**Background**
A toy maker wants a palm-sized quadcopter that children can steer with a hand held near it as well as with a handset. It will be flown indoors, among people and furniture, and will often hit walls and floors. It is a cheap product, so piece count and assembly time matter in every choice. The maker has injection moulding, a toolroom, a surface-mount line, painting, pad printing, ultrasonic welding, die cutting and hand assembly. It also has the usual suppliers of motors, cells, connectors, stampings, springs and fasteners.

**Goals**
- React to a hand about 100 mm away in front, behind, to the left, to the right and below.
- Obey the maker's existing 2.4 GHz handset at 20 m, and hold height without the pilot's help.
- Fly for 6 minutes on a charge, at 3.7 V and about 11 W in hover.
- Let the user change the battery and the propellers without tools.
- Let the repair desk change a motor without soldering.

**Constraints**
- 200,000 a year.
- No more than 100 x 100 mm in plan and 40 mm high, with everything that sticks out.
- No more than 32 g ready to fly.
- A wall or hand met from the side in level flight must not reach a turning blade.
- Must still fly after falls from 1 m onto a hard floor.
- The battery charges on the maker's existing lead, which ends in a two-pin JST PH socket of 2.0 mm pitch. The battery must carry the mating plug.
- Indoor use, dry, at room temperature.
- Toy safety to EN 71-1 and EN 62115.

**Design reasoning**

**What the brief asks of the aircraft**

At the 32 g limit each rotor lifts 8 gf in hover, and it needs a reserve for steering. A 32 g fall from 1 m brings 0.032 x 9.81 x 1 = 0.31 J to whatever lands first. 11 W at 3.7 V is 3 A, and 6 minutes of that is 0.3 Ah. The hand sensing needs clear views on five sides, so the sensors shape the body as much as the rotors do.

**Decisions**

1. **Rotor size: 31.6 mm, on a 48 mm square.** The rings are 37 mm across, which leaves an 11 mm channel between neighbours for the body and board.
   - The alternative fills the 100 mm limit. With the same channel and bumpers, the rings grow to 43 mm and the propellers to about 37.6 mm.
   - For one blade shape, torque rises with thrust times diameter. I estimate 0.3 mN m at 28 g for the small propeller. At 32 g that becomes 0.34 mN m, against 0.41 mN m for the large one.
   - The motor below gives 0.4 mN m lasting, so the small propeller wins.

2. **Direct drive by four 6 x 15 mm coreless brushed motors.** Each gives 0.4 mN m lasting and 0.6 mN m peak, and is rated at 50,000 rpm.
   - Brushless motors would each need a three-phase controller, and gears would add pieces at every corner. Neither suits a cheap toy.
   - I expect about 11 gf of thrust each, so 44 gf in all: 1.6 times the weight at 28 g and 1.4 times at 32 g.
   - Front left and rear right turn clockwise, the others anticlockwise. Yaw comes from the difference between the diagonals, roll and pitch from the difference between sides.
   - The motor's own two bushes carry the propeller.

3. **Guards that are also the structure.** One polypropylene frame holds rings, spokes, motor pods, battery cradle and sensor seats. Guards made separately would add four pieces and their joints. Polypropylene is light, and bends and recovers in a knock.
   - The blade tips turn about 0.9 mm inside the throat. The ring covers z = 19.2 to 23.5 mm above the floor, and the tips run between about 20 and 22 mm.
   - Beside the body the ring wall goes down to z = 15.5, where it carries the beams and bridges.
   - Three spokes, 2.3 mm wide, hold each pod. The pods are the feet.
   - The 6.0 mm motor is pressed into a 5.9 mm band and four crush ribs, down to a peg that sets its height. I expect about 40 N of grip. At 3 mm radius that is 120 mN m, far above the motor's torque. Pulling off a propeller, at an estimated 22 N, is the harder load. Polypropylene's grip slackens with time, so what is left after ageing has to be tested, and the ribs made tighter if the motor comes out first.

4. **The battery goes under the rings.** A 300 mAh pouch with its protection board is 32 x 17 x 7.5 mm. Its front corners come within 16.5 mm of the front rotor axes, inside the rings' 18.5 mm radius, so, laid flat, it must go below or above them. Above, the canopy would have to open at every battery change. Below, its top is at z = 12.8, with 0.8 mm left for swelling.
   - Two loops carry it, 4 mm above the floor.
   - It slides in from the tail over a sprung tongue, whose rounded detent stands about 2.1 mm high behind it. I estimate 8 N to push it in and 4 N to pull it out.
   - If a crash beats the detent, the mated power plug hangs 1.1 mm into the battery's way out.

5. **Five infrared emitters and one receiver.** A camera costs more and needs a stronger processor. Five receivers would need five demodulating parts, while emitters pulsed in turn let one receiver tell the directions apart.
   - Four emitters look out at z = 17.8 under the canopy's ends. The fifth looks down from a tube on the right. Black sleeves keep stray light in.
   - The receiver must see all round, so it belongs underneath. At 5.2 mm long it doesn't fit in the 4 mm under the battery loops. It hangs in a tube on the left, with its lens 3 mm clear of the tube and 1.5 mm above the floor.
   - The spokes flex in a hard landing, so two fingers beside the lens reach 0.7 mm lower and meet the floor first.

6. **One star-shaped board above the battery.** Its 8 mm arms reach between the rings to the emitters, so these solder straight in without wires. It is 0.8 mm FR4 with four layers; ground and battery planes carry the motor current. A barometer under foam holds the height.
   - Two dowels stand 5 mm above the board's seat. They centre the board before the widest part of the sensor sleeves enters the saddles.
   - Four 1.4 x 4 mm screws hold it. Their holes are blind, so no screw reaches the battery.

7. **A snap-on canopy.** It is 0.9 mm ABS, a stiffer plastic than the frame's. Four hooks catch 0.4 mm under the ring walls, and its ribs hold the side sleeves down. Put on backwards, its front hooks land on the board's edge or on the rear beam below it, and it stands at least 4 mm too high, which nobody will miss.

8. **Wires kept from the blades.**
   - Motor wires leave each pod through a wide slot, which also passes the plug. They run through a clip, under the inner spoke and up to keyed 1.25 mm sockets.
   - The battery's short lead goes into a PH socket under the board's tail. Unplugging it is the off switch.
   - The antenna is a quarter wave, 300 / 2.44 / 4 = 31 mm, under the canopy's back.

**Making**

- Frame: PP, injection moulded in one shot along the rotor axes. The parting lies under the spokes and steps up to the lip outside each ring. Most walls are drafted from it, though not the short bands that grip the motors, and none needs a slide.
- Canopy: ABS, moulded, parted on its rim.
- Propellers: nylon, moulded in two hands, gated at the hub so the four blades fill alike.
- Sleeves: black TPE, moulded.
- Board: etched, placed and reflowed. Foam: die cut from strip.
- Bought: motors with plugs, battery, connectors, infrared parts, two nylon spacers, screws.

**Assembly and service**

1. Feed each motor's plug down its pod and out of the wide slot. Press the motor in, lay its wires in the clip and lead the plug up beside the sensor tube, before the board closes the way.
2. Outside the frame, solder the infrared parts and sockets to the board. Spacers set the down emitter and receiver; a jig holds the side emitters. Add foam and sleeves.
3. Lower the board over its dowels, drive four screws and plug in the motors.
4. Snap on the canopy.
5. Press on the propellers with the pods supported. Pips mark the clockwise ones and their corners.
6. Slide in the battery, plug it in, calibrate and test all five zones.

To change a motor, take out the battery, pull the motor's propeller and unhook the canopy. The motor's plug can't pass between board and ring, so unplug all four motors, undo the four screws and lift the board out. Then push the motor up out of its pod and draw its plug after it.

**Check against the brief**

| Target | Verdict |
|---|---|
| 100 x 100 x 40 mm | Met: 85 x 88 x 35 mm over the bumpers and crest |
| 32 g | Met as drawn, by calculation: 28 g. The larger cell, the flight plug and any finger guards may use up the 4 g left, so it must be weighed again with them |
| 6 minutes | Missed, by calculation: 0.3 Ah / 3 A is exactly 6 minutes, with nothing left for the board's own current or the low-voltage cut-off. Before release the cell must grow, and its cradle with it, within the 4 g left for all changes |
| 3.7 V, about 11 W | Met only at 28 g, by calculation: 4 x 0.75 A x 3.7 V = 11.1 W for the motors. Missed once the cell grows: each gram adds about 5%, and 32 g would take 11.1 x (32/28)^1.5 = 13.6 W. Before release the blades must be made as thin as will still fill; whether that wins enough back is to be tested |
| Hand in five zones | To be tested. The right is weakest: the other tube stands in the way, and I estimate that under half the light gets past; if that is too little, the right emitter must be pulsed harder |
| 20 m radio, height hold | To be tested |
| Blades guarded from the side | Met for a wall or a flat hand, which touch the rings first: these reach 18.5 mm from each axis, the blade tips 15.8 mm. A finger pushed in under a ring, or from above, can reach a blade; to be tested. Gratings over both faces of every rotor would eat up the reserve for steering, and a warning on the pack and in the instructions doesn't remove the hazard. It stays open: before release either the gaps between the spokes and above the blades must be closed to a finger, and the lost thrust worked out, or the toy safety assessment must show that a warning is enough; we have no answer yet |
| Falls from 1 m | To be tested, above all the receiver's lens |
| Battery and propellers without tools | No tool needed; forces to be tested |
| Motor without soldering | Met, but the board has to come out |
| Existing charging lead | Met: the battery has the PH plug |
| EN 71-1, EN 62115 | Missed as drawn: the battery's PH contacts carry 3 A in hover and are rated 2 A. The rest is to be tested |
| Cheap, 200,000 a year | Not costed; piece prices, assembly time and the number of mould cavities have to be worked out |

Three trade-offs remain. Closing the rotors to a finger costs thrust, and is still undecided. The PH contacts are rated 2 A and carry 3 A in hover. The charging lead fixes that connector, so before release the battery must get a second plug for flight, in the PH plug's place and rated for the current at full throttle; its heating must be measured for EN 62115. The PH plug then only charges, and needs a seat on the frame that keeps it from the blades in flight. The blades are 0.6 mm thick so that our presses fill them; thinner ones would take less torque and lengthen the flight. The model has none of the changes due before release yet: it still has the 300 mAh cell and its cradle, the PH plug for flight with no seat to hold it clear, the 0.6 mm blades, and rotors open to a finger.

design.py (build123d, millimetres) builds the pieces and their assembly, and ends with product, the parts list, where each made piece names the folder of its shop programs. Its other words: bodies: what moves as one, the first standing still; joins: how the copies of a body hold; joints: a tree, each at 0 in the pose drawn; cables: drawn only; order: each copy with the way it comes from, and how far; show: about six seconds of the product at work; yearly: how many are made in a year; spec: the ratings, loads, sizes and flows of such a product; drives: what moves each axis; balances: it walks, flies, swims or balances. Part 1 of 2:

FILE: design.py
import functools
import math

from build123d import *


# The nose points to -x, the left side is -y.
ROTOR = 24  # each rotor axis from the centre, along x and y
CORNERS = {"front left": (-1, -1), "front right": (-1, 1), "rear right": (1, 1), "rear left": (1, -1)}
CLOCKWISE = ("front left", "rear right")  # seen from above
BLADE_ANGLES = {"front left": -3, "front right": 28, "rear right": 47, "rear left": 44}

# Guard rings. Angles are those of the rear right ring; the others are its mirror images.
RING_R, THROAT_R, RING_WALL = 18.5, 16.75, 0.8
LIP_Z, THROAT_Z, SKIRT_Z, DECK_Z = 23.5, 21, 19.2, 15.5
THROAT_DRAFT = 3
WIRE_SPOKE = 217
SPOKES = [WIRE_SPOKE, WIRE_SPOKE - 120, WIRE_SPOKE + 120]
SPOKE_W, SPOKE_H = 2.3, 1.7
SPOKE_PAD_AT, SPOKE_PAD_D, SPOKE_PAD_H = 15.4, 3, 1.9
PIP_AT, PIP_D, PIP_H = 8, 1.2, 0.3  # marks the clockwise propellers and their corners
TAB_W, TAB_FLARE = 5, 2
FRONT_RING = dict(wall=(170, 279), recess=(175, 275), ribs=(196, 213, 221, 232, 253), ramps=((171, 177), (274, 266)), hook=256)
REAR_RING = dict(wall=(146, 282), recess=(149, 275), ribs=(169, 190, 213, 221, 244, 267), ramps=((156, 166),), hook=188)
RIB_W, LEDGE_H = 0.7, 0.8
BUMPER_Z, BUMPER_ROOT = 23.3, 17.7
BUMPER = [(31, 18.3, 0.15), (40, 19.1, 0.55), (52, 19.9, 0.75), (59, 19.4, 0.5), (67, 19.8, 0.7), (75, 20.2, 0.8),
          (81, 19.7, 0.5), (88, 20, 0.7), (94, 20.1, 0.75), (98, 19.6, 0.55), (100, 18.6, 0.2)]  # angle, outer radius, half height
CLIP_AT, CLIP_L, CLIP_W, CLIP_WINDOW, CLIP_TOE_Z, CLIP_TOE_T = 7.3, 4.6, 3.8, 2.2, 14.2, 1.1

# Motor 0615 and its pod
MOTOR_D, MOTOR_L, MOTOR_Z = 6, 15, 2.6
SHAFT_D, SHAFT_OUT, SHAFT_CHAMFER = 0.8, 5.4, 0.15
CAN_WALL, CAP_H, MAGNET_R, COIL_R, BUSH_R, BUSH_L, MOTOR_LEAD_R = 0.25, 1, 1.9, 2.5, 0.95, 1.2, 1.7
POD_R, POD_FOOT_R = 4.05, 2.2
POD_FLOOR, POD_BORE, PEG_D = 0.9, 5.9, 1.4
POD_TOP = MOTOR_Z + MOTOR_L
SLOT_W, SLOT_FLARE, SLOT_TOP = 1.4, 13, 11.5
WIRE_SLOT_W = 3.4  # lets the motor's plug through
GRIP_H, GRIP_RIB_ARC = 2.2, 20

# Propeller; heights from the underside of its hub
PROP_Z, HUB_R, HUB_H, HUB_DOME, HUB_WALL = 18.2, 3.3, 7.8, 2, 0.8
HUB_HOLE = 0.75
HUB_BORE, HUB_RIB_ARC, HUB_VENT, HUB_BOSS_R = 0.9, 34, 0.45, 1.2
HUB_GUIDE, HUB_GRIP, HUB_GRIP_L = 0.82, 0.74, 2.6  # crush ribs: about 22 N to pull off whatever the bore's scatter, half of what holds the motor in its pod
HUB_SEAT = POD_TOP + SHAFT_OUT - PROP_Z
BLADE_T, BLADE_LAND, BLADE_NOSE, BLADE_CAMBER = 0.6, 0.4, 0.18, 0.25
BLADE = [(1.8, -0.7, 4.9, 2.2, 0.7), (3.3, -1.9, 4.9, 2.2, 0.8), (5, -3.1, 4.8, 2.2, 1), (7, -3.6, 4.7, 2.2, 1.3),
         (9.5, -3.4, 4.3, 2.3, 1.6), (12.5, -2.5, 3.8, 2.3, 1.9), (15.6, -1.2, 3.3, 2.4, 2.2)]  # radius; y, z of the leading and of the trailing edge

# Battery 751730, 30 long and 2 more for its protection board, and its cradle
CELL_L, CELL_W, CELL_H, CELL_X, CELL_Z, CELL_EDGE_R, CELL_END_R = 32, 17, 7.5, -3, 5.3, 1.5, 0.8
CELL_END_PLAY, CELL_SIDE_PLAY, CELL_SWELL = 0.1, 0.4, 0.8  # room for a pouch's scatter, and for a tenth of swelling
CELL_FRONT, CELL_BACK = CELL_X - CELL_L / 2 - CELL_END_PLAY, CELL_X + CELL_L / 2 + CELL_END_PLAY
LOOP_X, LOOP_W, LOOP_ROOT_W, LOOP_T, LOOP_SPLAY, LEAD_IN = 8.5, 3, 4.4, 1.3, 4, 0.45
LOOP_Y, LOOP_Z = CELL_W / 2 + CELL_SIDE_PLAY, CELL_Z - LOOP_T  # inside of a leg, underside of a bar
ROOF_Z, BEAM_TOP, BEAM_W, RAIL_W, ROOF_RAIL_X = CELL_Z + CELL_H + CELL_SWELL, 17.6, 1.6, 1.5, 11.8
RAIL_Y = 10.55  # inside of a side rail: it passes behind the legs' lead-ins
TONGUE_W, TONGUE_FLARE, TONGUE_END = 7, 1.2, 18
DETENT_H, DETENT_R, DETENT_HOLD, DETENT_LEAD = 2.4, 0.8, 52, 36  # its height before rounding, and the slopes of its ramps
STOP_W, STOP_T, STOP_Z, GUSSET_T = 6, 0.9, 10.5, 1.2

# Infrared elements in T-1 packages, 3 mm; the emitters wear black sleeves
LAMP_D, LAMP_L, LAMP_FLANGE_D, LAMP_FLANGE_H, LEG, LEG_PITCH = 3, 5.2, 3.8, 1, 0.45, 2.54
SLEEVE_D, SLEEVE_L, SLEEVE_BORE, COLLAR_D, COLLAR_H = 4.7, 4.7, 2.9, 5.7, 1
EYE_Z, SEAT_PLAY, POCKET_PLAY = 17.8, 0.2, 0.25
SADDLES = {"front": (180, 22.1), "right": (90, 24), "rear": (0, 29.4), "left": (270, 24)}  # way it looks, back of its pocket
SADDLE_W, SADDLE_L, SADDLE_TOP, BRIDGE_T = 7.6, 4.4, 19.8, 1
TAIL_BRIDGE_Y, STRUT_L, STRUT_ANGLE = 5.2, 4.5, 35
SADDLE_BOTTOM = EYE_Z - SADDLE_W / 2
POCKET_L = LAMP_FLANGE_H + COLLAR_H + 2 * POCKET_PLAY
LEG_BACK = 2.4  # from the back of the pocket to the legs' holes
TUBE_Y, TUBE_R, TUBE_Z = 13.2, 3.9, 4.5
GUARD_Z, GUARD_W, GUARD_DRAFT, GUARD_ANGLES = 0.8, 1.8, 3, (225, 315)
SPACER_D, EMITTER_SPACER_L, RECEIVER_SPACER_L = 4, 9.5, 13

# Flight board
BOARD_Z, BOARD_T, BOARD_CLEAR_R, BOARD_ARM_W, BOARD_NECK_X, BOARD_NECK_Y, BOARD_END_GAP = 19.7, 0.8, 19.2, 8, 16.8, 15, 1.25
BOARD_TOP = BOARD_Z + BOARD_T
FRONT_POST_X, REAR_POST_X, POST_Y, POST_Z, POST_D, PILOT_D, SCREW_D, SCREW_L, SCREW_HOLE = -16.1, 19.7, 18.2, 15, 3.2, 1.1, 1.4, 4, 1.7
POSTS = [(REAR_POST_X, 0), (0, POST_Y), (FRONT_POST_X, 0), (0, -POST_Y)]
DOWELS, DOWEL_D, DOWEL_H, DOWEL_TIP, DOWEL_HOLE = [(-14.5, 3), (REAR_POST_X, -3.2)], 1.4, 3.7, 1.3, 1.6
LEG_HOLE, LEG_OUT = 0.8, 0.6
DOWN_LAMP_Z = BOARD_Z - EMITTER_SPACER_L
RECEIVER_Z = BOARD_Z - RECEIVER_SPACER_L  # its lens stands 3 clear of the left tube and lies wholly below the battery
ANTENNA_AT, ANTENNA_HOLE, ANTENNA_D = (-11.6, -5.4), 0.6, 0.5
BAROMETER_AT = (11, 0)
FOAM_L, FOAM_H, FOAM_T, FOAM_R, FOAM_NOTCH_L, FOAM_NOTCH_H = 6.4, 3, 4, 0.5, 2.4, 1

# Canopy
RIM_Z, LOFT_Z, SHELL, RING_GAP, SKIRT_DRAFT = 21.5, 20.5, 0.9, 0.2, 1.5
BODY = [(-32.4, 0.5, 23.2), (-31.6, 2, 25.2), (-30, 3.6, 26.5), (-27, 5.1, 27.4), (-24, 5.9, 28), (-20, 6.6, 28.9), (-15, 8.3, 30.1),
        (-10, 10.5, 31.2), (-5, 12.6, 32.3), (0, 13.9, 33.1), (3.5, 13.9, 33.3), (8, 12.1, 32.9), (13, 9.4, 31.8), (17, 7.6, 30.5),
        (20, 6.4, 29.1), (23, 4.6, 27.3)]  # x, half width, height of the spine
TAIL = [(13, 5.2, 29.9), (19.7, 6.4, 29.3), (24, 6.6, 28.8), (30, 6, 28.1), (35, 4.6, 27.4), (38.5, 3.3, 26.7), (40.3, 2.1, 25.9),
        (41.2, 1.1, 25.1), (41.5, 0.4, 24.4)]
BROW = [(28.5, 4.2, 25.6, 0.3), (30.5, 3.6, 25.9, 0.95), (33.5, 2.8, 25.9, 1.1), (36.5, 2, 25.7, 1), (39.5, 1.1, 25.2, 0.3)]  # x, y, z, radius
CHIN, CHIN_TOP, CHIN_DRAFT = [(-32.75, 0), (-32.1, 1.6), (-30.1, 3.75), (-27, 5.3), (-24, 6.2)], 23.3, 6
WING = [(5, -14, 27.6), (8, -14.4, 27.7), (10, -12.5, 27.7), (12, -10.6, 27.6), (15, -8.4, 27.5), (18, -7, 27.3), (21, -6.2, 26.9),
        (25, -5.9, 26.2), (30, -5, 25.1), (35.5, -3, 23.9)]  # y, leading edge, height of the crown
WING_CROWN_X, WING_BACK_X, WING_DROOP = 2, 13, 0.9
PLAN = [(-36, 8), (-8, 24.5), (0.6, 35.2), (24, 35.2), (24, 7.2), (43, 0.9)]  # the rim where it is straight
TIP_AT, TIP_R = (3.6, 50.6), 17  # the hollow end of a wing
PANEL = [(0.6, 34.6), (-2, 29), (-3.1, 24), (-3, 19.4), (-2.2, 18.6), (-1, 19.9), (1.3, 24.6), (4.5, 29.5), (8.6, 34.6)]
PANEL_H = 0.45
SCOOP_AT, SCOOP_R, SCOOP_Z, SCOOP_DRAFT = (16.3, 19), 13.8, 26.5, 15
CRESCENT = [(18.3, 23.2), (19.6, 25.2), (21.5, 26.5), (24.5, 26.9)]  # radius from the rear rotor, height
FINS = [[(5.1, 22.3), (3.2, 17.3), (4.8, 20.2)], [(7.2, 17), (5.7, 11.8), (7.3, 14.9)]]
FIN_ROOTS = [[(4.3, 19.3), (4.9, 21.6), (6.5, 21.6), (6.5, 18.8)], [(6.7, 14.2), (7.1, 16.3), (8.5, 16.6), (9.3, 14.6)]]
STUD_AT, STUD_D, STUD_HOLE, FIN_H = (3.9, 15.2), 1.6, 0.7, 0.4
CREST_FRONT, CREST_BACK, CREST_SIDE, CREST_PEAK = (0.5, 33.4), (14.3, 31.8), (8.3, 2.9), (8.6, 34.8)
CREST_SHARE = 0.85  # of its plinth
EYE = [(-29.9, 1.9, 24.6, 0.3), (-29.2, 2.2, 24.7, 1.1), (-27.5, 2.7, 25, 1.6), (-25, 3.2, 25.3, 1.5), (-22, 3.9, 25.5, 1), (-18.5, 4.7, 25.8, 0.3)]
BLISTER_DRAFT, BLISTER_DROP = 3, 2.3
HOOK_ARC, HOOK_TAPER, HOOK_BARB, HOOK_L, HOOK_PLAY, CATCH_Z = 8, 3, 0.4, 1, 0.2, 14.8
HOOK_FACE, BARB_TOP = RING_R + RING_GAP, CATCH_Z - HOOK_PLAY
KEEPER_W = 2.4

# Battery connector, JST PH 2.0: the socket hangs under the board's tail, mouth down, above the battery's way in
SOCKET_X, SOCKET_W, SOCKET_FRONT, SOCKET_BACK, SOCKET_H, SOCKET_WALL = 23.4, 5.9, 1.7, 2.8, 6, 0.5  # front and back are measured from its pins
PLUG_W, PLUG_IN, PLUG_OUT, PLUG_GRIP, PLUG_KEY_W, PLUG_PITCH, POWER_PIN, POWER_HOLE = 5.8, 4.85, 2, 0.02, 1.2, 2, 0.5, 0.75
POWER_WIRE_D, LEAD_Y, LEAD_Z = 1.2, -6.3, 9
LEAD_BENDS = [(18.3, -12), (25, -9.5)]

# Motor connectors, Molex PicoBlade 1.25: the sockets lie on the board, mouths toward the wing tips
HEADER_X, HEADER_Y, HEADER_W, HEADER_BACK, HEADER_FRONT, HEADER_H, HEADER_WALL = 3.9, 8, 4.25, 1.05, 4.45, 3.5, 0.6  # back and front from its pins
MOTOR_PLUG_IN, MOTOR_PLUG_OUT, MOTOR_PLUG_H, MOTOR_PITCH, MOTOR_PIN, MOTOR_HOLE, MOTOR_WIRE_D = 2.95, 1, 3.2, 1.25, 0.32, 0.5, 0.55

UP = (Align.CENTER, Align.CENTER, Align.MIN)
tan = lambda degrees: math.tan(math.radians(degrees))


def polar(radius, degrees, z=0.0):
    return Vector(radius * math.cos(math.radians(degrees)), radius * math.sin(math.radians(degrees)), z)


def radial(degrees):
    """The upright plane through the z axis: its x is the radius, its y the height."""
    return Plane(origin=(0, 0, 0), x_dir=polar(1, degrees), z_dir=polar(1, degrees - 90))


def faired(rows, count):
    """Rows at even steps on curves that pass through the given ones and never overshoot them."""
    steps = [math.dist(a, b) for a, b in zip(rows, rows[1:])]
    rates = [[(v - u) / h for u, v in zip(a, b)] for a, b, h in zip(rows, rows[1:], steps)]
    slopes = [rates[0], *([2 * p * q / (p + q) if p * q > 0 else 0 for p, q in zip(a, b)] for a, b in zip(rates, rates[1:])), rates[-1]]
    out = []
    for i in range(count):
        s, k = i * sum(steps) / (count - 1), 0
        while k < len(steps) - 1 and s > steps[k]:
            s, k = s - steps[k], k + 1
        t, h = s / steps[k], steps[k]
        out.append([(1 + 2 * t) * (1 - t) ** 2 * a + t * (1 - t) ** 2 * h * p + t * t * (3 - 2 * t) * b + t * t * (t - 1) * h * q
                    for a, b, p, q in zip(rows[k], rows[k + 1], slopes[k], slopes[k + 1])])
    return out


def turned(points, arcs=(), start=0, end=360):
    """A profile of (radius, z) turned about z. The points listed in arcs are the middles of arcs."""
    with BuildPart() as part:
        with BuildSketch(radial(start)):
            with BuildLine():
                for k, point in enumerate(points):
                    after = points[(k + 1) % len(points)]
                    if k in arcs:
                        ThreePointArc(points[k - 1], point, after)
                    elif k + 1 not in arcs:
                        Line(point, after)
            make_face()
        revolve(axis=Axis.Z, revolution_arc=end - start)
    return part.part


def prism(points, z0, z1, taper=0):
    """An outline in plan, drawn from z0 to z1; a positive taper narrows it on the way."""
    with BuildPart() as part:
        with BuildSketch(Plane.XY.offset(z0)):
            Polygon(*points, align=None)
        extrude(amount=z1 - z0, taper=taper)
    return part.part


def block(x0, x1, y0, y1, z0, z1, taper=0):
    return prism([(x0, y0), (x1, y0), (x1, y1), (x0, y1)], z0, z1, taper)


def sector(start, end, z0, z1, taper):
    """A slice of cake about z whose sides lean in by taper from z0 to z1."""
    return prism([(0, 0), *(tuple(polar(30, start + (end - start) * k / 3))[:2] for k in range(4))], z0, z1, taper)


def both_sides(shape):
    return [shape, shape.mirror(Plane.XZ)]


def at_rotors(rear, front=None):
    """A feature of the rear right ring, about its own axis, put at all four rotors."""
    place = Pos(ROTOR, ROTOR)
    return both_sides(place * rear) + both_sides((place * (front or rear)).mirror(Plane.YZ))


# ---------------------------------------------------------------- frame
def throat(z):
    return THROAT_R - (THROAT_Z - z) * tan(THROAT_DRAFT)


BELL_MOUTH = [(throat(DECK_Z), DECK_Z), (THROAT_R, THROAT_Z), (THROAT_R + 0.35, LIP_Z - 1.1), (RING_R - 0.6, LIP_Z)]


def bumper():
    """Three lobes on the outer lip."""
    sections = []
    for angle, outer, high in faired(BUMPER, 24):
        middle, half = (outer + BUMPER_ROOT) / 2, (outer - BUMPER_ROOT) / 2
        oval = [polar(middle - half * math.cos(t), angle, BUMPER_Z + high * math.sin(t)) for t in (math.tau * (k - 1) / 8 for k in range(8))]
        sections.append(Wire([Edge.make_spline(oval, periodic=True, parameters=list(range(9)))]))
    return Solid.make_loft(sections)


def pod_bore():
    """The motor's seat: a straight band grips its foot, and four crush ribs grip it 9 mm higher; the rest is drafted. A peg sets its depth."""
    r = POD_BORE / 2
    top = r + (POD_TOP - MOTOR_Z - GRIP_H) * tan(1.1)
    with BuildPart() as part:
        add(turned([(0, MOTOR_Z), (PEG_D / 2, MOTOR_Z), (PEG_D / 2 + 0.1, POD_FLOOR), (POD_FOOT_R - 0.2, POD_FLOOR), (r - 0.35, POD_FLOOR + 0.6),
                    (r, MOTOR_Z), (r, MOTOR_Z + GRIP_H), (top, POD_TOP - 0.3), (top + 0.15, POD_TOP), (0, POD_TOP)], arcs=[4]))
        rib = turned([(r, SLOT_TOP), (POD_R, SLOT_TOP), (POD_R, POD_TOP - 0.5), (top + 0.02, POD_TOP - 0.5), (r + 0.04, POD_TOP - 1.1), (r, SLOT_TOP + GRIP_H)],
                     start=-GRIP_RIB_ARC / 2, end=GRIP_RIB_ARC / 2)
        add([Rot(Z=WIRE_SPOKE + 90 * k) * rib for k in range(4)], mode=Mode.SUBTRACT)
    return part.part


def pod_slots():
    """Four slots that flare outward and are open at the foot; the plug and its wires leave through the wide one under the wire spoke."""
    def slot(width):
        half = [(POD_FOOT_R, width / 2 + 0.3), (POD_FOOT_R + 3, width / 2 + 0.3 + 3 * tan(SLOT_FLARE))]
        return prism([(x, -y) for x, y in half] + half[::-1], 0, SLOT_TOP, taper=2.5)
    return [Rot(Z=WIRE_SPOKE + 90 * k) * slot(SLOT_W if k else WIRE_SLOT_W) for k in range(4)]


def clip_window():
    """The window over the wire hook, down to the hook's toe."""
    half = CLIP_WINDOW / 2
    return Rot(Z=WIRE_SPOKE) * block(CLIP_AT - half, CLIP_AT + half, -CLIP_WINDOW + 0.6, 0.6, CLIP_TOE_Z, POD_TOP + 1, taper=-2.5)


@functools.cache
def pod_and_spokes():
    with BuildPart() as part:
        add(turned([(0, 0), (POD_FOOT_R, 0), (POD_R - 0.9, 0.8), (POD_R - 0.25, MOTOR_Z), (POD_R, DECK_Z), (POD_R - 0.05, POD_TOP), (0, POD_TOP)], arcs=[2]))
        for angle in SPOKES:
            add(Rot(Z=angle) * block(0, THROAT_R + 0.3, -SPOKE_W / 2, SPOKE_W / 2, DECK_Z, DECK_Z + SPOKE_H, taper=6))
        with Locations(*[polar(SPOKE_PAD_AT, angle, DECK_Z) for angle in SPOKES[1:]]):
            Cone(SPOKE_PAD_D / 2, SPOKE_PAD_D / 2 - 0.15, SPOKE_PAD_H, align=UP)
        side, half = SPOKE_W / 2, CLIP_WINDOW / 2
        back = side - CLIP_W
        add(Rot(Z=WIRE_SPOKE) * block(CLIP_AT - CLIP_L / 2, CLIP_AT + CLIP_L / 2, back, side + 0.3, DECK_Z, DECK_Z + SPOKE_H, taper=6))
        # The hook: a wall down one side of the window, a toe under it
        add(Rot(Z=WIRE_SPOKE) * block(CLIP_AT - half, CLIP_AT + half, back, -half, CLIP_TOE_Z, DECK_Z))
        add(Rot(Z=WIRE_SPOKE) * block(CLIP_AT - half, CLIP_AT + half, back, 0.6, CLIP_TOE_Z - CLIP_TOE_T, CLIP_TOE_Z))
        add([pod_bore(), clip_window(), *pod_slots()], mode=Mode.SUBTRACT)
    return part.part


def ramp_cuts(wall, ramps):
    """What is cut from under the ends of the deep wall, so that it runs out into the shallow one."""
    cuts = []
    for high, low in ramps:
        end = wall[0] - 3 if high < low else wall[1] + 3
        with BuildPart() as part:
            add(turned([(throat(DECK_Z), DECK_Z), (RING_R + 0.6, DECK_Z), (RING_R + 0.4, SKIRT_Z), (throat(SKIRT_Z), SKIRT_Z)], start=min(end, low), end=max(end, low)))
            foot, top = polar(RING_R - 1, low, DECK_Z + 0.1), polar(RING_R - 1, high, SKIRT_Z)
            normal = polar(1, low).cross(top - foot)
            split(bisect_by=Plane(origin=foot, z_dir=normal if normal.Z > 0 else -normal), keep=Keep.BOTTOM)
        cuts.append(part.part)
    return cuts


def guard_ring(wall, recess, ribs, ramps, hook):
    """A bell-mouthed ring about its own axis: deep and ribbed beside the body, elsewhere cut back to two tabs."""
    outer = THROAT_R + RING_WALL
    with BuildPart() as part:
        add(turned([*BELL_MOUTH, (RING_R, LIP_Z), (RING_R, LIP_Z - 0.6), (outer + 0.3, THROAT_Z + 1), (outer, THROAT_Z - 0.3),
                    (throat(DECK_Z) + RING_WALL, DECK_Z)], arcs=[2, 6], start=wall[1] - 360, end=wall[0]))
        with BuildPart(mode=Mode.SUBTRACT):
            add(block(-RING_R, RING_R, -RING_R, RING_R, DECK_Z, SKIRT_Z))
            for angle in SPOKES[1:]:
                with BuildSketch(Plane(origin=polar(THROAT_R - 2, angle), x_dir=polar(1, angle + 90), z_dir=polar(1, angle))):
                    with BuildLine():
                        Line((0, DECK_Z), (TAB_W / 2, DECK_Z))
                        Bezier((TAB_W / 2, DECK_Z), (TAB_W / 2 + TAB_FLARE / 3, SKIRT_Z - 0.3), (TAB_W / 2 + TAB_FLARE, SKIRT_Z))
                        Line((TAB_W / 2 + TAB_FLARE, SKIRT_Z), (0, SKIRT_Z))
                        mirror(about=Plane.YZ)
                    make_face()
                extrude(amount=4, mode=Mode.SUBTRACT)
        add(turned([*BELL_MOUTH, (RING_R - 0.05, LIP_Z), (RING_R + 0.05, DECK_Z)], arcs=[2], start=wall[0], end=wall[1] + 1)
            & sector(wall[0] - 3, wall[1] + 0.5, LIP_Z, DECK_Z, 1))
        with BuildPart(mode=Mode.SUBTRACT):
            floor = DECK_Z + LEDGE_H
            add(turned([(THROAT_R - 1, floor), (RING_R - RING_WALL - 0.1, floor), (RING_R - RING_WALL, LIP_Z), (THROAT_R - 1, LIP_Z)]))
            add(sector(*recess, LIP_Z, floor, 1), mode=Mode.INTERSECT)
            for angle in ribs:
                add(Rot(Z=angle) * block(THROAT_R - 2, RING_R, -RIB_W / 2 - 0.1, RIB_W / 2 + 0.1, floor, LIP_Z, taper=0.8), mode=Mode.SUBTRACT)
        add(ramp_cuts(wall, ramps), mode=Mode.SUBTRACT)
        # The catch for a hook of the canopy
        add(turned([(RING_R - 1, CATCH_Z), (RING_R + 0.05, CATCH_Z), (RING_R + 0.05, DECK_Z), (RING_R - 1.1, DECK_Z)],
                   start=hook - HOOK_ARC / 2 - 1, end=hook + HOOK_ARC / 2 + 1))
        add(bumper())
        add(pod_and_spokes())
    return part.part


def trough(radius, x0, x1):
    """A channel along x round the sensor's axis, open upward, with drafted ends."""
    with BuildPart() as part:
        with BuildSketch(Plane.YZ.offset(x0 - 1)):
            with BuildLine():
                ThreePointArc((-radius, EYE_Z), (0, EYE_Z - radius), (radius, EYE_Z))
                Polyline((radius, EYE_Z), (radius + 0.15, RIM_Z), (-radius - 0.15, RIM_Z), (-radius, EYE_Z))
            make_face()
        extrude(amount=x1 - x0 + 2)
        add(block(x0, x1, -SADDLE_W, SADDLE_W, SADDLE_BOTTOM, LIP_Z, taper=-0.7), mode=Mode.INTERSECT)
    return part.part


def saddle_places():
    return [Rot(Z=way) * Pos(back, 0) for way, back in SADDLES.values()]


def saddle_channels():
    """The pocket for flange and collar, and the channel for the sleeve's nose."""
    return [trough(COLLAR_D / 2 + SEAT_PLAY, 0, POCKET_L), trough(SLEEVE_D / 2 + SEAT_PLAY, POCKET_L, SADDLE_L + 1)]


def saddle(reach):
    """A bridge between two rings, on which the canopy sits, with the round holder of one emitter."""
    half = SADDLE_W / 2
    with BuildPart() as part:
        with BuildSketch(Plane.YZ.offset(0.1 - BRIDGE_T)):
            with BuildLine():
                ThreePointArc((-half, EYE_Z), (0, SADDLE_BOTTOM), (half, EYE_Z))
                Polyline((half, EYE_Z), (half - 0.03, SADDLE_TOP), (0.03 - half, SADDLE_TOP), (-half, EYE_Z))
            make_face()
        extrude(amount=BRIDGE_T + SADDLE_L - 0.1)
        add(block(-BRIDGE_T, 0.15, -reach, reach, DECK_Z, RIM_Z, taper=0.7))
        add(saddle_channels(), mode=Mode.SUBTRACT)
        notch = (LEG_PITCH + LEG) / 2 + SEAT_PLAY
        add(block(-2 * BRIDGE_T, BRIDGE_T, -notch, notch, EYE_Z - LEG, RIM_Z, taper=-2), mode=Mode.SUBTRACT)
        # Lead-ins: a funnel for the collar, and a slope on the bridge for the flange
        wide = COLLAR_D / 2 + SEAT_PLAY
        for z, length, flare in ((SADDLE_TOP - 1.2, POCKET_L - 0.1, -0.02), (SADDLE_TOP, POCKET_L + 0.8, 0.3)):
            with BuildSketch(Plane.XY.offset(z)):
                Polygon((0.3, -wide - flare), (length, -wide - flare), (length, wide + flare), (0.3, wide + flare), align=None)
        loft(mode=Mode.SUBTRACT)
        with BuildSketch(Plane.XZ):
            Polygon((0.1, RIM_Z - 1.5), (0.1, RIM_Z), (-LEAD_IN, RIM_Z), align=None)
        extrude(amount=wide - 0.3, both=True, mode=Mode.SUBTRACT)
    return part.part


def beam(x0, x1, y0, y1, bottom, top):
    """Widest on the mould's parting, and drafted from there both ways."""
    return [block(x0, x1, y0, y1, DECK_Z, z, taper=2) for z in (bottom, top) if z != DECK_Z]


def roof_beam(x0, x1, y0, y1):
    """A beam over the battery; its lower edges are chamfered, so that the pouch slides under them."""
    with BuildPart() as part:
        add(beam(x0, x1, y0, y1, ROOF_Z, BEAM_TOP))
        chamfer(part.faces().sort_by(Axis.Z)[0].edges(), LEAD_IN)
    return part.part


def tube_bores():
    """The tubes' bores, chamfered at the top: on the right for the sleeved emitter, on the left for the receiver, whose lens is led out through a funnel."""
    nose, collar, lens = SLEEVE_D / 2 + SEAT_PLAY, COLLAR_D / 2 + SEAT_PLAY, LAMP_D / 2 + SEAT_PLAY
    shoulder = DOWN_LAMP_Z - LAMP_FLANGE_H - COLLAR_H - SEAT_PLAY
    mouth = [(collar + 0.08, BEAM_TOP - LEAD_IN), (collar + 0.35, BEAM_TOP), (0, BEAM_TOP)]
    emitter = turned([(0, TUBE_Z), (nose, TUBE_Z), (nose + 0.05, shoulder - 0.4), (nose + 0.2, shoulder), (collar - 0.05, shoulder), *mouth])
    receiver = turned([(0, TUBE_Z), (lens, TUBE_Z), (lens + 0.02, TUBE_Z + 0.5), (collar - 0.1, RECEIVER_Z - 0.4), *mouth])
    return [Pos(0, TUBE_Y) * emitter, Pos(0, -TUBE_Y) * receiver]


def lens_guards():
    """Two fingers under the left tube, between the receiver's lines of sight, that meet the floor before its lens in a hard landing."""
    finger = block(LAMP_D / 2 + 2 * SEAT_PLAY, TUBE_R - 0.3, -GUARD_W / 2, GUARD_W / 2, TUBE_Z + 1, GUARD_Z, taper=GUARD_DRAFT)
    return [Pos(0, -TUBE_Y) * Rot(Z=angle) * finger for angle in GUARD_ANGLES]


def pilot_holes():
    """Blind, so that no screw can reach the battery."""
    r, floor = PILOT_D / 2, BOARD_TOP - SCREW_L - 0.6
    hole = turned([(0, floor), (r - 0.02, floor), (r + 0.02, BOARD_Z - 0.3), (r + 0.2, BOARD_Z), (0, BOARD_Z)])
    return [Pos(x, y) * hole for x, y in POSTS]


def dowel():
    """Pointed, and so tall that it has centred the board before the sleeves reach their pockets."""
    r, top = DOWEL_D / 2, BOARD_Z + DOWEL_H
    return turned([(0, BEAM_TOP - 0.5), (r + 0.03, BEAM_TOP - 0.5), (r - 0.04, top), (r / 2, top + DOWEL_TIP), (0, top + DOWEL_TIP)])


def loop_rooms(depth=0.0):
    """What lies over each bar of the cradle, between its legs, from so deep under the bar's top. It flares toward the tail, to lead the battery in."""
    shy = depth * tan(LOOP_SPLAY)
    long, wide = LOOP_W / 2 + 0.3 - shy, LOOP_Y - shy
    right = [(-long, wide), (0.6, wide), (long, wide + LEAD_IN)]
    room = prism([(x, -y) for x, y in right] + right[::-1], CELL_Z - depth, BEAM_TOP, -LOOP_SPLAY)
    return [Pos(x, 0) * room for x in (-LOOP_X, LOOP_X)]


def tongue_plan(z0, z1, taper=0):
    """The tongue seen from above; it flares into the rear bar."""
    root, half = LOOP_X + LOOP_W / 2, TONGUE_W / 2
    right = [(LOOP_X, half + TONGUE_FLARE), (root, half + TONGUE_FLARE), (root + TONGUE_FLARE, half), (TONGUE_END, half)]
    return prism([(x, -y) for x, y in right] + right[::-1], z0, z1, taper)


def tongue_room():
    """What lies over the tongue."""
    return tongue_plan(CELL_Z - 0.3, BEAM_TOP, -2.5)


def loop():
    """A smooth loop under the body, whose legs widen toward their roots."""
    foot = LOOP_Y + LOOP_T
    root = foot + (DECK_Z - LOOP_Z) * tan(LOOP_SPLAY)
    with BuildPart() as part:
        with BuildSketch(Plane.YZ) as side:
            Polygon((-foot, LOOP_Z), (foot, LOOP_Z), (root, DECK_Z), (-root, DECK_Z), align=None)
            fillet(side.vertices().group_by(Axis.Y)[0], LOOP_T)
        extrude(amount=LOOP_ROOT_W, both=True)
        with BuildSketch(Plane.XZ):
            Polygon((-LOOP_W / 2, LOOP_Z), (LOOP_W / 2, LOOP_Z), (LOOP_ROOT_W / 2, DECK_Z), (-LOOP_ROOT_W / 2, DECK_Z), align=None)
        extrude(amount=CELL_W, both=True, mode=Mode.INTERSECT)
        with BuildSketch(Plane.XZ):
            Polygon((LOOP_W / 2 - 0.8, CELL_Z), (LOOP_W / 2 + 0.2, CELL_Z - LEAD_IN), (LOOP_W / 2 + 0.2, CELL_Z), align=None)
        extrude(amount=CELL_W / 2, both=True, mode=Mode.SUBTRACT)
    return part.part


def tongue():
    """A spring on the rear bar. Its broad, round detent rises behind the battery, and gives way to a push of about 8 N and to a pull of about 4 N."""
    crest = CELL_BACK + DETENT_H / tan(DETENT_HOLD)
    tip = CELL_Z + DETENT_H - (TONGUE_END - crest) * tan(DETENT_LEAD)
    with BuildPart() as part:
        with BuildSketch(Plane.XZ) as side:
            Polygon((LOOP_X, LOOP_Z), (crest - 1.1, LOOP_Z), (crest, CELL_Z - 0.1), (crest + 1.6, LOOP_Z), (TONGUE_END, LOOP_Z), (TONGUE_END, tip),
                    (crest, CELL_Z + DETENT_H), (CELL_BACK, CELL_Z), (LOOP_X, CELL_Z), align=None)
            fillet(side.vertices().sort_by(Axis.Y)[-1], DETENT_R)
        extrude(amount=TONGUE_W, both=True)
        add(tongue_plan(LOOP_Z, ROOF_Z), mode=Mode.INTERSECT)
    return part.part


def cradle():
    """Two loops that hang by the heads of their legs from a rail on each side; the rails run from the sensor tubes to the rings. Two more rails roof the battery's tail against the tongue."""
    inner = LOOP_Y + (DECK_Z - CELL_Z) * tan(LOOP_SPLAY)
    with BuildPart() as part:
        with Locations((-LOOP_X, 0), (LOOP_X, 0)):
            add(loop())
        reach = LOOP_X + LOOP_ROOT_W + 1
        add(both_sides(block(-reach, reach, RAIL_Y, RAIL_Y + RAIL_W, DECK_Z, BEAM_TOP, taper=2)))
        for x in (-LOOP_X, LOOP_X):
            add(both_sides(block(x - LOOP_ROOT_W / 2, x + LOOP_ROOT_W / 2, inner - 0.05, RAIL_Y + RAIL_W / 2, DECK_Z, BEAM_TOP, taper=2)))
        add(loop_rooms(), mode=Mode.SUBTRACT)
        add(both_sides(roof_beam(ROOF_RAIL_X, REAR_POST_X + BEAM_W / 4, TONGUE_W / 2 - 0.3, TONGUE_W / 2 + 0.4 + BEAM_W) - tongue_room()))
        add(tongue())
    return part.part


def battery_stop():
    """A plate before the battery, on two gussets that reach from the front beam to the front bridge."""
    bridge, half = BRIDGE_T / 2 - SADDLES["front"][1], STOP_W / 2
    with BuildPart() as part:
        with BuildSketch(Plane.XZ):
            Polygon((CELL_FRONT - 0.06, STOP_Z), (CELL_FRONT, ROOF_Z), (FRONT_POST_X, ROOF_Z), (FRONT_POST_X, BEAM_TOP), (bridge, BEAM_TOP), (bridge, DECK_Z),
                    (CELL_FRONT - STOP_T - 0.06, STOP_Z), align=None)
        extrude(amount=STOP_W, both=True)
        ribs = [rib for side in (-1, 1) for rib in beam(bridge - 1, 0, side * half - GUSSET_T / 2, side * half + GUSSET_T / 2, STOP_Z, BEAM_TOP)]
        add(block(CELL_FRONT - STOP_T - 0.1, CELL_FRONT + 0.15, -half, half, DECK_Z, STOP_Z, taper=1) + ribs, mode=Mode.INTERSECT)
    return part.part


def pip():
    """A dot that stands down from z = 0."""
    return turned([(0, 0.2), (PIP_D / 2 + 0.1, 0.2), (PIP_D / 2 - 0.3, -PIP_H), (0, -PIP_H)])


@functools.cache
def make_frame():
    with BuildPart() as frame:
        # Beams from ring to ring carry the board's posts and are the battery's roof. The front hooks of a canopy that is turned round land on the rear one
        for x in (FRONT_POST_X, REAR_POST_X):
            add(roof_beam(x - BEAM_W / 2, x + BEAM_W / 2, -CELL_W / 2, CELL_W / 2))
        for y in (-POST_Y, POST_Y):
            add(beam(-CELL_W / 2, CELL_W / 2, y - BEAM_W / 2, y + BEAM_W / 2, DECK_Z, BEAM_TOP))
        add(roof_beam(-BEAM_W / 2, BEAM_W / 2, -TUBE_Y, TUBE_Y))
        add(battery_stop())
        add(cradle())
        post = turned([(0, POST_Z), (POST_D / 2 - 0.02, POST_Z), (POST_D / 2, DECK_Z), (POST_D / 2 - 0.1, BOARD_Z), (0, BOARD_Z)])
        add([Pos(x, y) * post for x, y in POSTS])
        lug_x, lug_y = DOWELS[0]
        add(beam(FRONT_POST_X, lug_x + BEAM_W / 2 + 0.1, lug_y - BEAM_W / 2 - 0.1, lug_y + BEAM_W / 2 + 0.1, DECK_Z, BEAM_TOP))
        add([Pos(x, y) * dowel() for x, y in DOWELS])
        tube = turned([(0, TUBE_Z), (TUBE_R - 0.7, TUBE_Z), (TUBE_R - 0.15, TUBE_Z + 0.8), (TUBE_R, DECK_Z), (TUBE_R - 0.03, BEAM_TOP), (0, BEAM_TOP)])
        add(both_sides(Pos(0, TUBE_Y) * tube))
        add(lens_guards())
        add(tube_bores() + pilot_holes(), mode=Mode.SUBTRACT)
        add([place * saddle(TAIL_BRIDGE_Y if name == "rear" else SADDLE_W) for name, place in zip(SADDLES, saddle_places())])
        # The rear bridge stays within the tail's outline, and two struts tie it to the rings
        strut = block(-STRUT_L, 0.2, -BEAM_W / 2, BEAM_W / 2, DECK_Z, SKIRT_Z, taper=1.5)
        add(both_sides(Pos(SADDLES["rear"][1] - BRIDGE_T, TAIL_BRIDGE_Y - 1.1) * Rot(Z=-STRUT_ANGLE) * strut))
        # All of these end inside the rings' walls
        add(at_rotors(turned([(0, ROOF_Z - 0.5), (RING_R - 0.4, ROOF_Z - 0.5), (RING_R - 0.4, LIP_Z), (0, LIP_Z)])), mode=Mode.SUBTRACT)
        add(at_rotors(guard_ring(**REAR_RING), guard_ring(**FRONT_RING)))
        # A pip under a spoke of each clockwise corner
        spot = Vector(ROTOR, ROTOR) + polar(PIP_AT, SPOKES[1])
        add([Pos(spot.X * CORNERS[name][0], spot.Y * CORNERS[name][1], DECK_Z) * pip() for name in CLOCKWISE])
    return frame.part


# ---------------------------------------------------------------- canopy
def inset(rows, wall, ways):
    """The rows of the room inside: each column moves by the wall, more where the outline is steep."""
    if not wall:
        return rows
    out = []
    for k, row in enumerate(rows):
        a, b = rows[max(k - 1, 0)], rows[min(k + 1, len(rows) - 1)]
        out.append([row[0], *(row[i] + way * wall * math.hypot(1, (b[i] - a[i]) / (b[0] - a[0])) for i, way in enumerate(ways, 1))])
    return out


def hull(rows, wall, shoulder):
    """A loft along x through arches that meet in a crease on the spine."""
    rows = [row for row in inset(rows, wall, (-1, -1.02)) if row[1] > 0.3]
    sections = []
    for x, half, top in faired(rows, 26):
        high = top - LOFT_Z
        arch = [(half, LOFT_Z), (0.96 * half, LOFT_Z + shoulder * high), (0.7 * half, top - 0.16 * half), (0, top)]
        sections.append(Wire([Edge.make_bezier(*[(x, y, z) for y, z in arch]), Edge.make_bezier(*[(x, -y, z) for y, z in arch[::-1]]),
                              Edge.make_line((x, -half, LOFT_Z), (x, half, LOFT_Z))]))
    return Solid.make_loft(sections)


def wing(wall):
    """The right wing, before its plan is cut: a loft along y with a round leading edge."""
    sections = []
    for y, front, top in faired(inset(WING, wall, (1, -1)), 14):
        nose = [(front, LOFT_Z - 0.3), (front + 0.3, (LOFT_Z + top) / 2 + 0.3), (front + 0.42 * (WING_CROWN_X - front), top), (WING_CROWN_X, top)]
        back = [(WING_CROWN_X, top), (WING_CROWN_X + 4, top), (WING_BACK_X - wall, top - WING_DROOP)]
        ends = [back[-1], (WING_BACK_X - wall, LOFT_Z - 0.3), nose[0]]
        put = lambda points: [(x, y, z) for x, z in points]
        sections.append(Wire([Edge.make_bezier(*put(nose)), Edge.make_bezier(*put(back)), Edge.make_line(*put(ends[:2])), Edge.make_line(*put(ends[1:]))]))
    return Solid.make_loft(sections)


def funnel(at, radius, z, draft):
    """A cone that has this radius at height z and opens upward."""
    z0, z1 = LOFT_Z - 2, CREST_PEAK[1] + 2
    return Pos(*at) * turned([(0, z0), (radius + (z0 - z) * tan(draft), z0), (radius + (z1 - z) * tan(draft), z1), (0, z1)])


def plan(wall):
    """All that lies inside the rim seen from above: between the rings, the wings' ends and the tail's taper."""
    base = RIM_Z - (0.5 if wall else 0)
    with BuildPart() as part:
        with BuildSketch(Plane.XY.offset(base)):
            Polygon(*[(x, -y) for x, y in PLAN], *PLAN[::-1], align=None)
            if wall:
                offset(amount=-wall, kind=Kind.INTERSECTION)
        extrude(amount=CREST_PEAK[1] + 1 - base, taper=SKIRT_DRAFT)
        add(at_rotors(funnel((0, 0), RING_R + RING_GAP + wall, RIM_Z, SKIRT_DRAFT)), mode=Mode.SUBTRACT)
        add(both_sides(funnel(TIP_AT, TIP_R + wall, RIM_Z, SKIRT_DRAFT)), mode=Mode.SUBTRACT)
    return part.part


def crescent_dome(drop):
    """The rounded shoulder round the right rear ring, lowered by drop."""
    with BuildPart() as part:
        with BuildSketch(radial(130)):
            with BuildLine():
                crown = [(r + drop * 0.7 * (1 - k / 3), z - drop * (0.6 + 0.4 * k / 3)) for k, (r, z) in enumerate(CRESCENT)]
                Spline(crown)
                Polyline(crown[-1], (28, crown[-1][1]), (28, LOFT_Z - 3), (crown[0][0], LOFT_Z - 3), crown[0])
            make_face()
        revolve(axis=Axis.Z, revolution_arc=160)
    return Pos(ROTOR, ROTOR) * part.part


def scoop(wall):
    """The hollow behind the right wing, whose floor is the crescent."""
    return funnel(SCOOP_AT, SCOOP_R + wall * 1.05, SCOOP_Z, SCOOP_DRAFT) - crescent_dome(wall * 1.1)


def crest():
    """A diamond with a low upright edge, and a smaller pyramid on it."""
    (x0, z0), (x1, z1), (xs, ys) = CREST_FRONT, CREST_BACK, CREST_SIDE
    middle = Vector(xs, 0, z0 + (z1 - z0) * (xs - x0) / (x1 - x0))
    corners = [Vector(x0, 0, z0), middle - (0, ys, 0), Vector(x1, 0, z1), middle + (0, ys, 0)]
    foot = Wire.make_polygon([middle + (corner - middle) * CREST_SHARE for corner in corners])
    return Solid.make_loft([foot, Vertex(CREST_PEAK[0], 0, CREST_PEAK[1])], ruled=True) + Solid.extrude(Face(Wire.make_polygon(corners)), (0, 0, -1.2))


def blister(rows):
    """An eye or a brow: round on top, and drafted from its widest line down into the flank, so that the cavity draws off it."""
    sections = []
    for x, y, z, r in faired(rows, 12):
        arch = [Vector(x, y + p.X, z + p.Y) for p in (polar(r, angle) for angle in (BLISTER_DRAFT, 90, 180 - BLISTER_DRAFT))]
        feet = [end + (0, side * BLISTER_DROP * tan(BLISTER_DRAFT), -BLISTER_DROP) for end, side in ((arch[2], -1), (arch[0], 1))]
        corners = [arch[2], *feet, arch[0]]
        sections.append(Wire([Edge.make_three_point_arc(*arch), *(Edge.make_line(a, b) for a, b in zip(corners, corners[1:]))]))
    return Solid.make_loft(sections)


def chin():
    """A band round the nose, whose upper edge is the seam under the eyes."""
    with BuildPart() as part:
        for z in (RIM_Z - 0.5, CHIN_TOP):
            lean = (z - RIM_Z) * tan(CHIN_DRAFT)
            right = [(x + lean * (1 - y / CHIN[-1][1]), y - lean * min(y / 2, 1)) for x, y in CHIN]
            with BuildSketch(Plane.XY.offset(z)):
                with BuildLine():
                    Spline([(x, -y) for x, y in right[:0:-1]] + right)
                    Line(right[-1], (right[-1][0], -right[-1][1]))
                make_face()
        loft()
    return part.part


def wing_panel():
    with BuildPart() as part:
        with BuildSketch(Plane.XY.offset(RIM_Z + 1)):
            with BuildLine():
                Spline(PANEL[:4])
                ThreePointArc(PANEL[3:6])
                Spline(PANEL[5:])
                Line(PANEL[-1], PANEL[0])
            make_face()
        extrude(amount=8)
        add(Pos(Z=PANEL_H) * wing(0), mode=Mode.INTERSECT)
    return part.part


def crescent_trim():
    """Two fins with their lower roots, and a hollow stud, on the right crescent."""
    with BuildPart() as part:
        with BuildSketch(Plane.XY.offset(RIM_Z + 1)):
            for a, b, c in FINS:
                with BuildLine():
                    Line(a, b)
                    ThreePointArc(b, c, a)
                make_face()
            with Locations(STUD_AT):
                Circle(STUD_D / 2)
                Circle(STUD_HOLE / 2, mode=Mode.SUBTRACT)
        extrude(amount=8)
        add(Pos(Z=FIN_H) * crescent_dome(0), mode=Mode.INTERSECT)
        add([prism(root[::-1], RIM_Z + 0.5, CREST_PEAK[1]) & (Pos(Z=FIN_H * 0.6) * crescent_dome(0)) for root in FIN_ROOTS])
    return part.part


@functools.cache
def canopy_body(wall):
    """The canopy as one solid; with a wall, the room inside it."""
    with BuildPart() as part:
        add(hull(BODY, wall, 0.6))
        add(hull(TAIL, wall, 0.72))
        add(both_sides(wing(wall)))
        add(both_sides(scoop(wall)), mode=Mode.SUBTRACT)
        if not wall:
            add(crest())
            add(both_sides(blister(EYE)))
            add(both_sides(blister(BROW)))
            add(chin())
            add(both_sides(wing_panel()))
            add(both_sides(crescent_trim()))
        add(plan(wall), mode=Mode.INTERSECT)
    return part.part

def at_hooks(profile):
    """A profile round a ring, cut to a hook's tapered width, at all four hooks."""
    return at_rotors(*(turned(profile, start=angle - HOOK_ARC, end=angle + HOOK_ARC)
                       & sector(angle - HOOK_ARC / 2, angle + HOOK_ARC / 2, BARB_TOP - HOOK_L, RIM_Z, -HOOK_TAPER)
                       for angle in (REAR_RING["hook"], FRONT_RING["hook"])))


def hooks():
    """Four legs beside the rings, whose barbs catch under the rings' walls."""
    barb, tip = RING_R + 0.05 - HOOK_BARB, BARB_TOP - HOOK_L
    return at_hooks([(HOOK_FACE, RIM_Z), (HOOK_FACE - 0.08, BARB_TOP), (barb, BARB_TOP), (barb, BARB_TOP - 0.2), (HOOK_FACE, tip),
                     (HOOK_FACE + SHELL - 0.15, tip), (HOOK_FACE + SHELL, RIM_Z)])


def keepers():
    """Ribs that hold the sleeves' collars down in their saddles."""
    tip = EYE_Z + COLLAR_D / 2 + SEAT_PLAY / 2
    rib = block(POCKET_L - SHELL - 0.2, POCKET_L - 0.3, -KEEPER_W / 2, KEEPER_W / 2, tip, CREST_PEAK[1], taper=-0.7)
    return [place * rib for place in saddle_places()]


def keeper_tips():
    return [rib.split(Plane.XY.offset(RIM_Z), Keep.BOTTOM) for rib in keepers()]


@functools.cache
def canopy_room():
    return canopy_body(SHELL) - keepers()


@functools.cache
def make_canopy():
    with BuildPart() as canopy:
        add(canopy_body(0))
        add(canopy_room(), mode=Mode.SUBTRACT)
        add(keeper_tips())
        add(hooks())
    return canopy.part


# ---------------------------------------------------------------- propellers
def blade_curve(row, lift):
    """Control points of the blade's section from the leading to the trailing edge: lift 1 its back, -1 its face, 0 the camber line."""
    x, y0, z0, y1, z1 = row
    lead, trail = Vector(x, y0 + BLADE_NOSE, z0), Vector(x, y1, z1)
    normal = Vector(1, 0, 0).cross(trail - lead).normalized()
    land = Vector(0, 0, lift * BLADE_LAND / 2)
    bulge = normal * (BLADE_CAMBER + lift * (BLADE_T - BLADE_LAND * normal.Z) / 2 * 1.2) * (4 / 3)
    return [lead + land, lead + (trail - lead) * 0.2 + land + bulge, lead + (trail - lead) * 0.7 + land + bulge, trail + land]


def blade():
    """Cambered, with a round leading edge."""
    sections = []
    for row in faired(BLADE, 10):
        back, face = blade_curve(row, 1), blade_curve(row, -1)
        nose = Edge.make_three_point_arc(face[0], (face[0] + back[0]) / 2 - (0, BLADE_NOSE, 0), back[0])
        sections.append(Wire([Edge.make_bezier(*back), Edge.make_line(back[-1], face[-1]), Edge.make_bezier(*face[::-1]), nose]))
    return Solid.make_loft(sections)


@functools.cache
def plain_propeller():
    """Clockwise, without its marks."""
    side, inner = HUB_H - HUB_DOME, HUB_R - HUB_WALL
    with BuildPart() as propeller:
        add(turned([(0, 0), (HUB_R, 0), (HUB_R, side), (HUB_R - 0.25, side + 0.8), (HUB_R - 0.9, HUB_H - 0.65), (HUB_R / 2 - 0.2, HUB_H - 0.17), (HUB_HOLE / 2, HUB_H), (0, HUB_H)], arcs=[3, 5]))
        with PolarLocations(0, 4):
            add(blade())
        # Cored out from below round the shaft's boss
        add(turned([(HUB_BOSS_R - 0.05, 0), (inner + 0.05, 0), (inner - 0.05, side + 0.2), (inner - 0.5, side + 0.85), (HUB_BOSS_R + 0.05, side + 1.05)], arcs=[3]), mode=Mode.SUBTRACT)
        # The bore ends in a cone that stops on the shaft's tip, so the hub can't be pushed onto the motor
        bore, vent, apex = HUB_BORE / 2, HUB_VENT / 2, HUB_SEAT + SHAFT_D / 2 - SHAFT_CHAMFER
        add(turned([(0, 0), (bore + 0.3, 0), (bore, 0.4), (bore, apex - bore), (vent, apex - vent), (vent, HUB_SEAT + 0.8), (HUB_HOLE / 2 - 0.03, HUB_SEAT + 1.2),
                    (HUB_HOLE / 2, HUB_H), (0, HUB_H)]), mode=Mode.SUBTRACT)
        # Three narrow ribs in the bore guide the shaft and are crushed by its end; the grooves between them take up the plastic, so the boss isn't split
        guide, grip = HUB_GUIDE / 2, HUB_GRIP / 2
        top = apex - grip
        with PolarLocations(0, 3):
            add(turned([(guide + 0.2, 0.25), (guide + 0.2, top), (grip, top), (grip, top - HUB_GRIP_L), (guide, top - HUB_GRIP_L - 0.3), (guide, 0.7)], end=HUB_RIB_ARC))
    return propeller.part


@functools.cache
def make_propeller_cw():
    face = Edge.make_bezier(*blade_curve(min(faired(BLADE, 50), key=lambda row: abs(row[0] - PIP_AT)), -1))
    with BuildPart() as propeller:
        add(plain_propeller())
        # A pip under two opposite blades, as under the spokes of its corners
        with PolarLocations(0, 2):
            add(Plane(origin=face @ 0.5, x_dir=(1, 0, 0), z_dir=Vector(1, 0, 0).cross(face % 0.5)) * pip())
    return propeller.part


@functools.cache
def make_propeller_ccw():
    with BuildPart() as propeller:
        add(plain_propeller())
        mirror(about=Plane.XZ, mode=Mode.REPLACE)
    return propeller.part


# ---------------------------------------------------------------- board and sensors
@functools.cache
def make_sensor_sleeve():
    """A soft black tube that narrows an emitter's beam; its collar lies in the frame's pocket."""
    bore = SLEEVE_BORE / 2
    with BuildPart() as sleeve:
        add(turned([(bore + 0.3, 0), (COLLAR_D / 2, 0), (COLLAR_D / 2 - 0.02, COLLAR_H), (SLEEVE_D / 2, COLLAR_H), (SLEEVE_D / 2 - 0.05, SLEEVE_L),
                    (bore + 0.05, SLEEVE_L), (bore, LAMP_D), (bore, 0.3)]))
    return sleeve.part


def mirrored_point(corner, radius, across, z):
    """A point on the line of a ring's wire spoke, at that radius from its rotor and so far to one side."""
    p = Vector(ROTOR, ROTOR) + polar(radius, WIRE_SPOKE, z) + polar(across, WIRE_SPOKE + 90)
    return Vector(p.X * CORNERS[corner][0], p.Y * CORNERS[corner][1], z)


def leg_holes(way, back):
    return [tuple(polar(back - LEG_BACK, way) + polar(side * LEG_PITCH / 2, way + 90))[:2] for side in (-1, 1)]


# A motor's socket has its origin between its pins and its mouth toward +y; the battery's is turned over
HEADER_PLACES = {corner: Location((HEADER_X * sx, HEADER_Y * sy, BOARD_TOP), (0, 0, 0 if sy > 0 else 180)) for corner, (sx, sy) in CORNERS.items()}
SOCKET_PLACE = Location((SOCKET_X, 0, BOARD_Z), (180, 0, 0))

# The board's soldered holes; an emitter's first is its cathode, and a socket's first its plus
EMITTER_HOLES = {name: leg_holes(*saddle) for name, saddle in SADDLES.items()} | {"down": [(k * LEG_PITCH / 2, TUBE_Y) for k in (-1, 1)]}
RECEIVER_HOLES = [(k * LEG_PITCH / 2, -TUBE_Y) for k in (-1, 0, 1)]
MOTOR_HOLES = {corner: [tuple((place * Pos(k * MOTOR_PITCH / 2, 0)).position)[:2] for k in (1, -1)] for corner, place in HEADER_PLACES.items()}
POWER_HOLES = [(SOCKET_X, k * PLUG_PITCH / 2) for k in (1, -1)]


@functools.cache
def make_flight_board():
    """A star that lies between the rings, with an arm to each emitter."""
    nose, tail, span = (SADDLES[name][1] - BOARD_END_GAP for name in ("front", "rear", "right"))
    with BuildPart() as board:
        with BuildSketch() as outline:
            Rectangle(BOARD_ARM_W, 2 * span)
            with Locations(((tail - BOARD_NECK_X) / 2, 0)):
                Rectangle(BOARD_NECK_X + tail, 2 * BOARD_NECK_Y)
            Rectangle(2 * nose, BOARD_ARM_W)
            with GridLocations(2 * ROTOR, 2 * ROTOR, 2, 2):
                Circle(BOARD_CLEAR_R, mode=Mode.SUBTRACT)
            fillet(outline.vertices(), 0.8)
            holes = [(POSTS, SCREW_HOLE), (DOWELS, DOWEL_HOLE), (sum(EMITTER_HOLES.values(), RECEIVER_HOLES), LEG_HOLE),
                     (sum(MOTOR_HOLES.values(), []), MOTOR_HOLE), (POWER_HOLES, POWER_HOLE), ([ANTENNA_AT], ANTENNA_HOLE)]
            for places, d in holes:
                with Locations(*places):
                    Circle(d / 2, mode=Mode.SUBTRACT)
        extrude(amount=BOARD_T)
    return board.part


def foam_outline():
    """The corners of a bridge that straddles the pressure sensor, each with its radius."""
    half = [(FOAM_NOTCH_L / 2, FOAM_NOTCH_H, FOAM_R / 2), (FOAM_NOTCH_L / 2, 0, FOAM_R / 2), (FOAM_L / 2, 0, FOAM_R), (FOAM_L / 2, FOAM_H, FOAM_R)]
    return half + [(-x, y, r) for x, y, r in half[::-1]]


def make_barometer_foam():
    """Open-cell foam that lies on the pressure sensor's vent and keeps rotor wash and light off it."""
    with BuildPart() as foam:
        with BuildSketch() as bridge:
            Polygon(*[(x, y) for x, y, _ in foam_outline()], align=None)
            for x, y, r in foam_outline():
                fillet(bridge.vertices().sort_by_distance((x, y))[0], r)
        extrude(amount=FOAM_T)
    return foam.part


def lamp():
    """A T-1 package along z, the back of its flange at z = 0."""
    r = LAMP_D / 2
    return turned([(0, 0), (LAMP_FLANGE_D / 2, 0), (LAMP_FLANGE_D / 2, LAMP_FLANGE_H), (r, LAMP_FLANGE_H), (r, LAMP_L - r),
                   (r * math.sqrt(0.5), LAMP_L - r + r * math.sqrt(0.5)), (0, LAMP_L)], arcs=[5])


LEG_TIP_Z = BOARD_TOP + LEG_OUT


def make_side_emitter():
    """Looks along x; its legs are bent up into the board."""
    knee = -LEG_BACK - POCKET_PLAY
    with BuildPart() as emitter:
        add(Rot(Y=90) * lamp())
        for y in (-LEG_PITCH / 2, LEG_PITCH / 2):
            add(block(knee, 0.1, y - LEG / 2, y + LEG / 2, -LEG / 2, LEG / 2))
            add(block(knee - LEG / 2, knee + LEG / 2, y - LEG / 2, y + LEG / 2, -LEG / 2, LEG_TIP_Z - EYE_Z))
    return emitter.part


def down_element(legs, z):
    """Looks down; its straight legs rise into the board."""
    with BuildPart() as element:
        add(Rot(X=180) * lamp())
        with GridLocations(LEG_PITCH / (legs - 1), 0, legs, 1):
            Box(LEG, LEG, LEG_TIP_Z - z, align=UP)
    return element.part


def make_down_emitter():
    return down_element(2, DOWN_LAMP_Z)


def make_infrared_receiver():
    return down_element(3, RECEIVER_Z)


def spacer(length, legs):
    """Stands between the board and an element's flange, and so sets it square and at its height for soldering."""
    with BuildPart() as part:
        Cylinder(SPACER_D / 2, length, align=UP)
        with GridLocations(LEG_PITCH / (legs - 1), 0, legs, 1):
            Cylinder(LEG_HOLE / 2, length, align=UP, mode=Mode.SUBTRACT)
    return part.part


def make_emitter_spacer():
    return spacer(EMITTER_SPACER_L, 2)


def make_receiver_spacer():
    return spacer(RECEIVER_SPACER_L, 3)


def make_board_screw():
    r = SCREW_D / 2
    with BuildPart() as screw:
        add(turned([(0, -SCREW_L), (0.15, -SCREW_L), (r, 1.1 - SCREW_L), (r, 0), (1.35, 0), (1.35, 0.65), (0.95, 1.15), (0, 1.15)]))
        with BuildSketch(Plane.XY.offset(1.15)):
            Rectangle(1.5, 0.35)
            Rectangle(0.35, 1.5)
        extrude(amount=-0.7, mode=Mode.SUBTRACT)
    return screw.part


# ---------------------------------------------------------------- bought motor, from the underside of its end cap
MAGNET_Z, MAGNET_TOP, SHAFT_PLAY = 3.7, MOTOR_L - 0.9, 0.02


def make_motor_can():
    r, inner = MOTOR_D / 2, MOTOR_D / 2 - CAN_WALL
    with BuildPart() as can:
        add(turned([(inner, CAP_H), (r, CAP_H), (r, MOTOR_L - 0.3), (r - 0.3, MOTOR_L), (BUSH_R + CAN_WALL, MOTOR_L), (BUSH_R + CAN_WALL, MOTOR_L + 0.2),
                    (BUSH_R, MOTOR_L + 0.2), (BUSH_R, MOTOR_L - CAN_WALL), (inner - 0.15, MOTOR_L - CAN_WALL), (inner, MOTOR_L - 0.4)]))
    return can.part


def make_motor_magnet():
    """The tubular magnet, which stands inside the coil and carries the lower bush."""
    bore = SHAFT_D / 2 + 0.15
    with BuildPart() as magnet:
        add(turned([(BUSH_R, MAGNET_Z), (MAGNET_R, MAGNET_Z), (MAGNET_R, MAGNET_TOP + 0.4), (BUSH_R, MAGNET_TOP + 0.4), (BUSH_R, MAGNET_TOP), (bore, MAGNET_TOP),
                    (bore, MAGNET_Z + BUSH_L), (BUSH_R, MAGNET_Z + BUSH_L)]))
    return magnet.part


def make_motor_bush():
    with BuildPart() as bush:
        Cylinder(BUSH_R, BUSH_L, align=UP)
        Cylinder(SHAFT_D / 2 + SHAFT_PLAY, BUSH_L, align=UP, mode=Mode.SUBTRACT)
    return bush.part
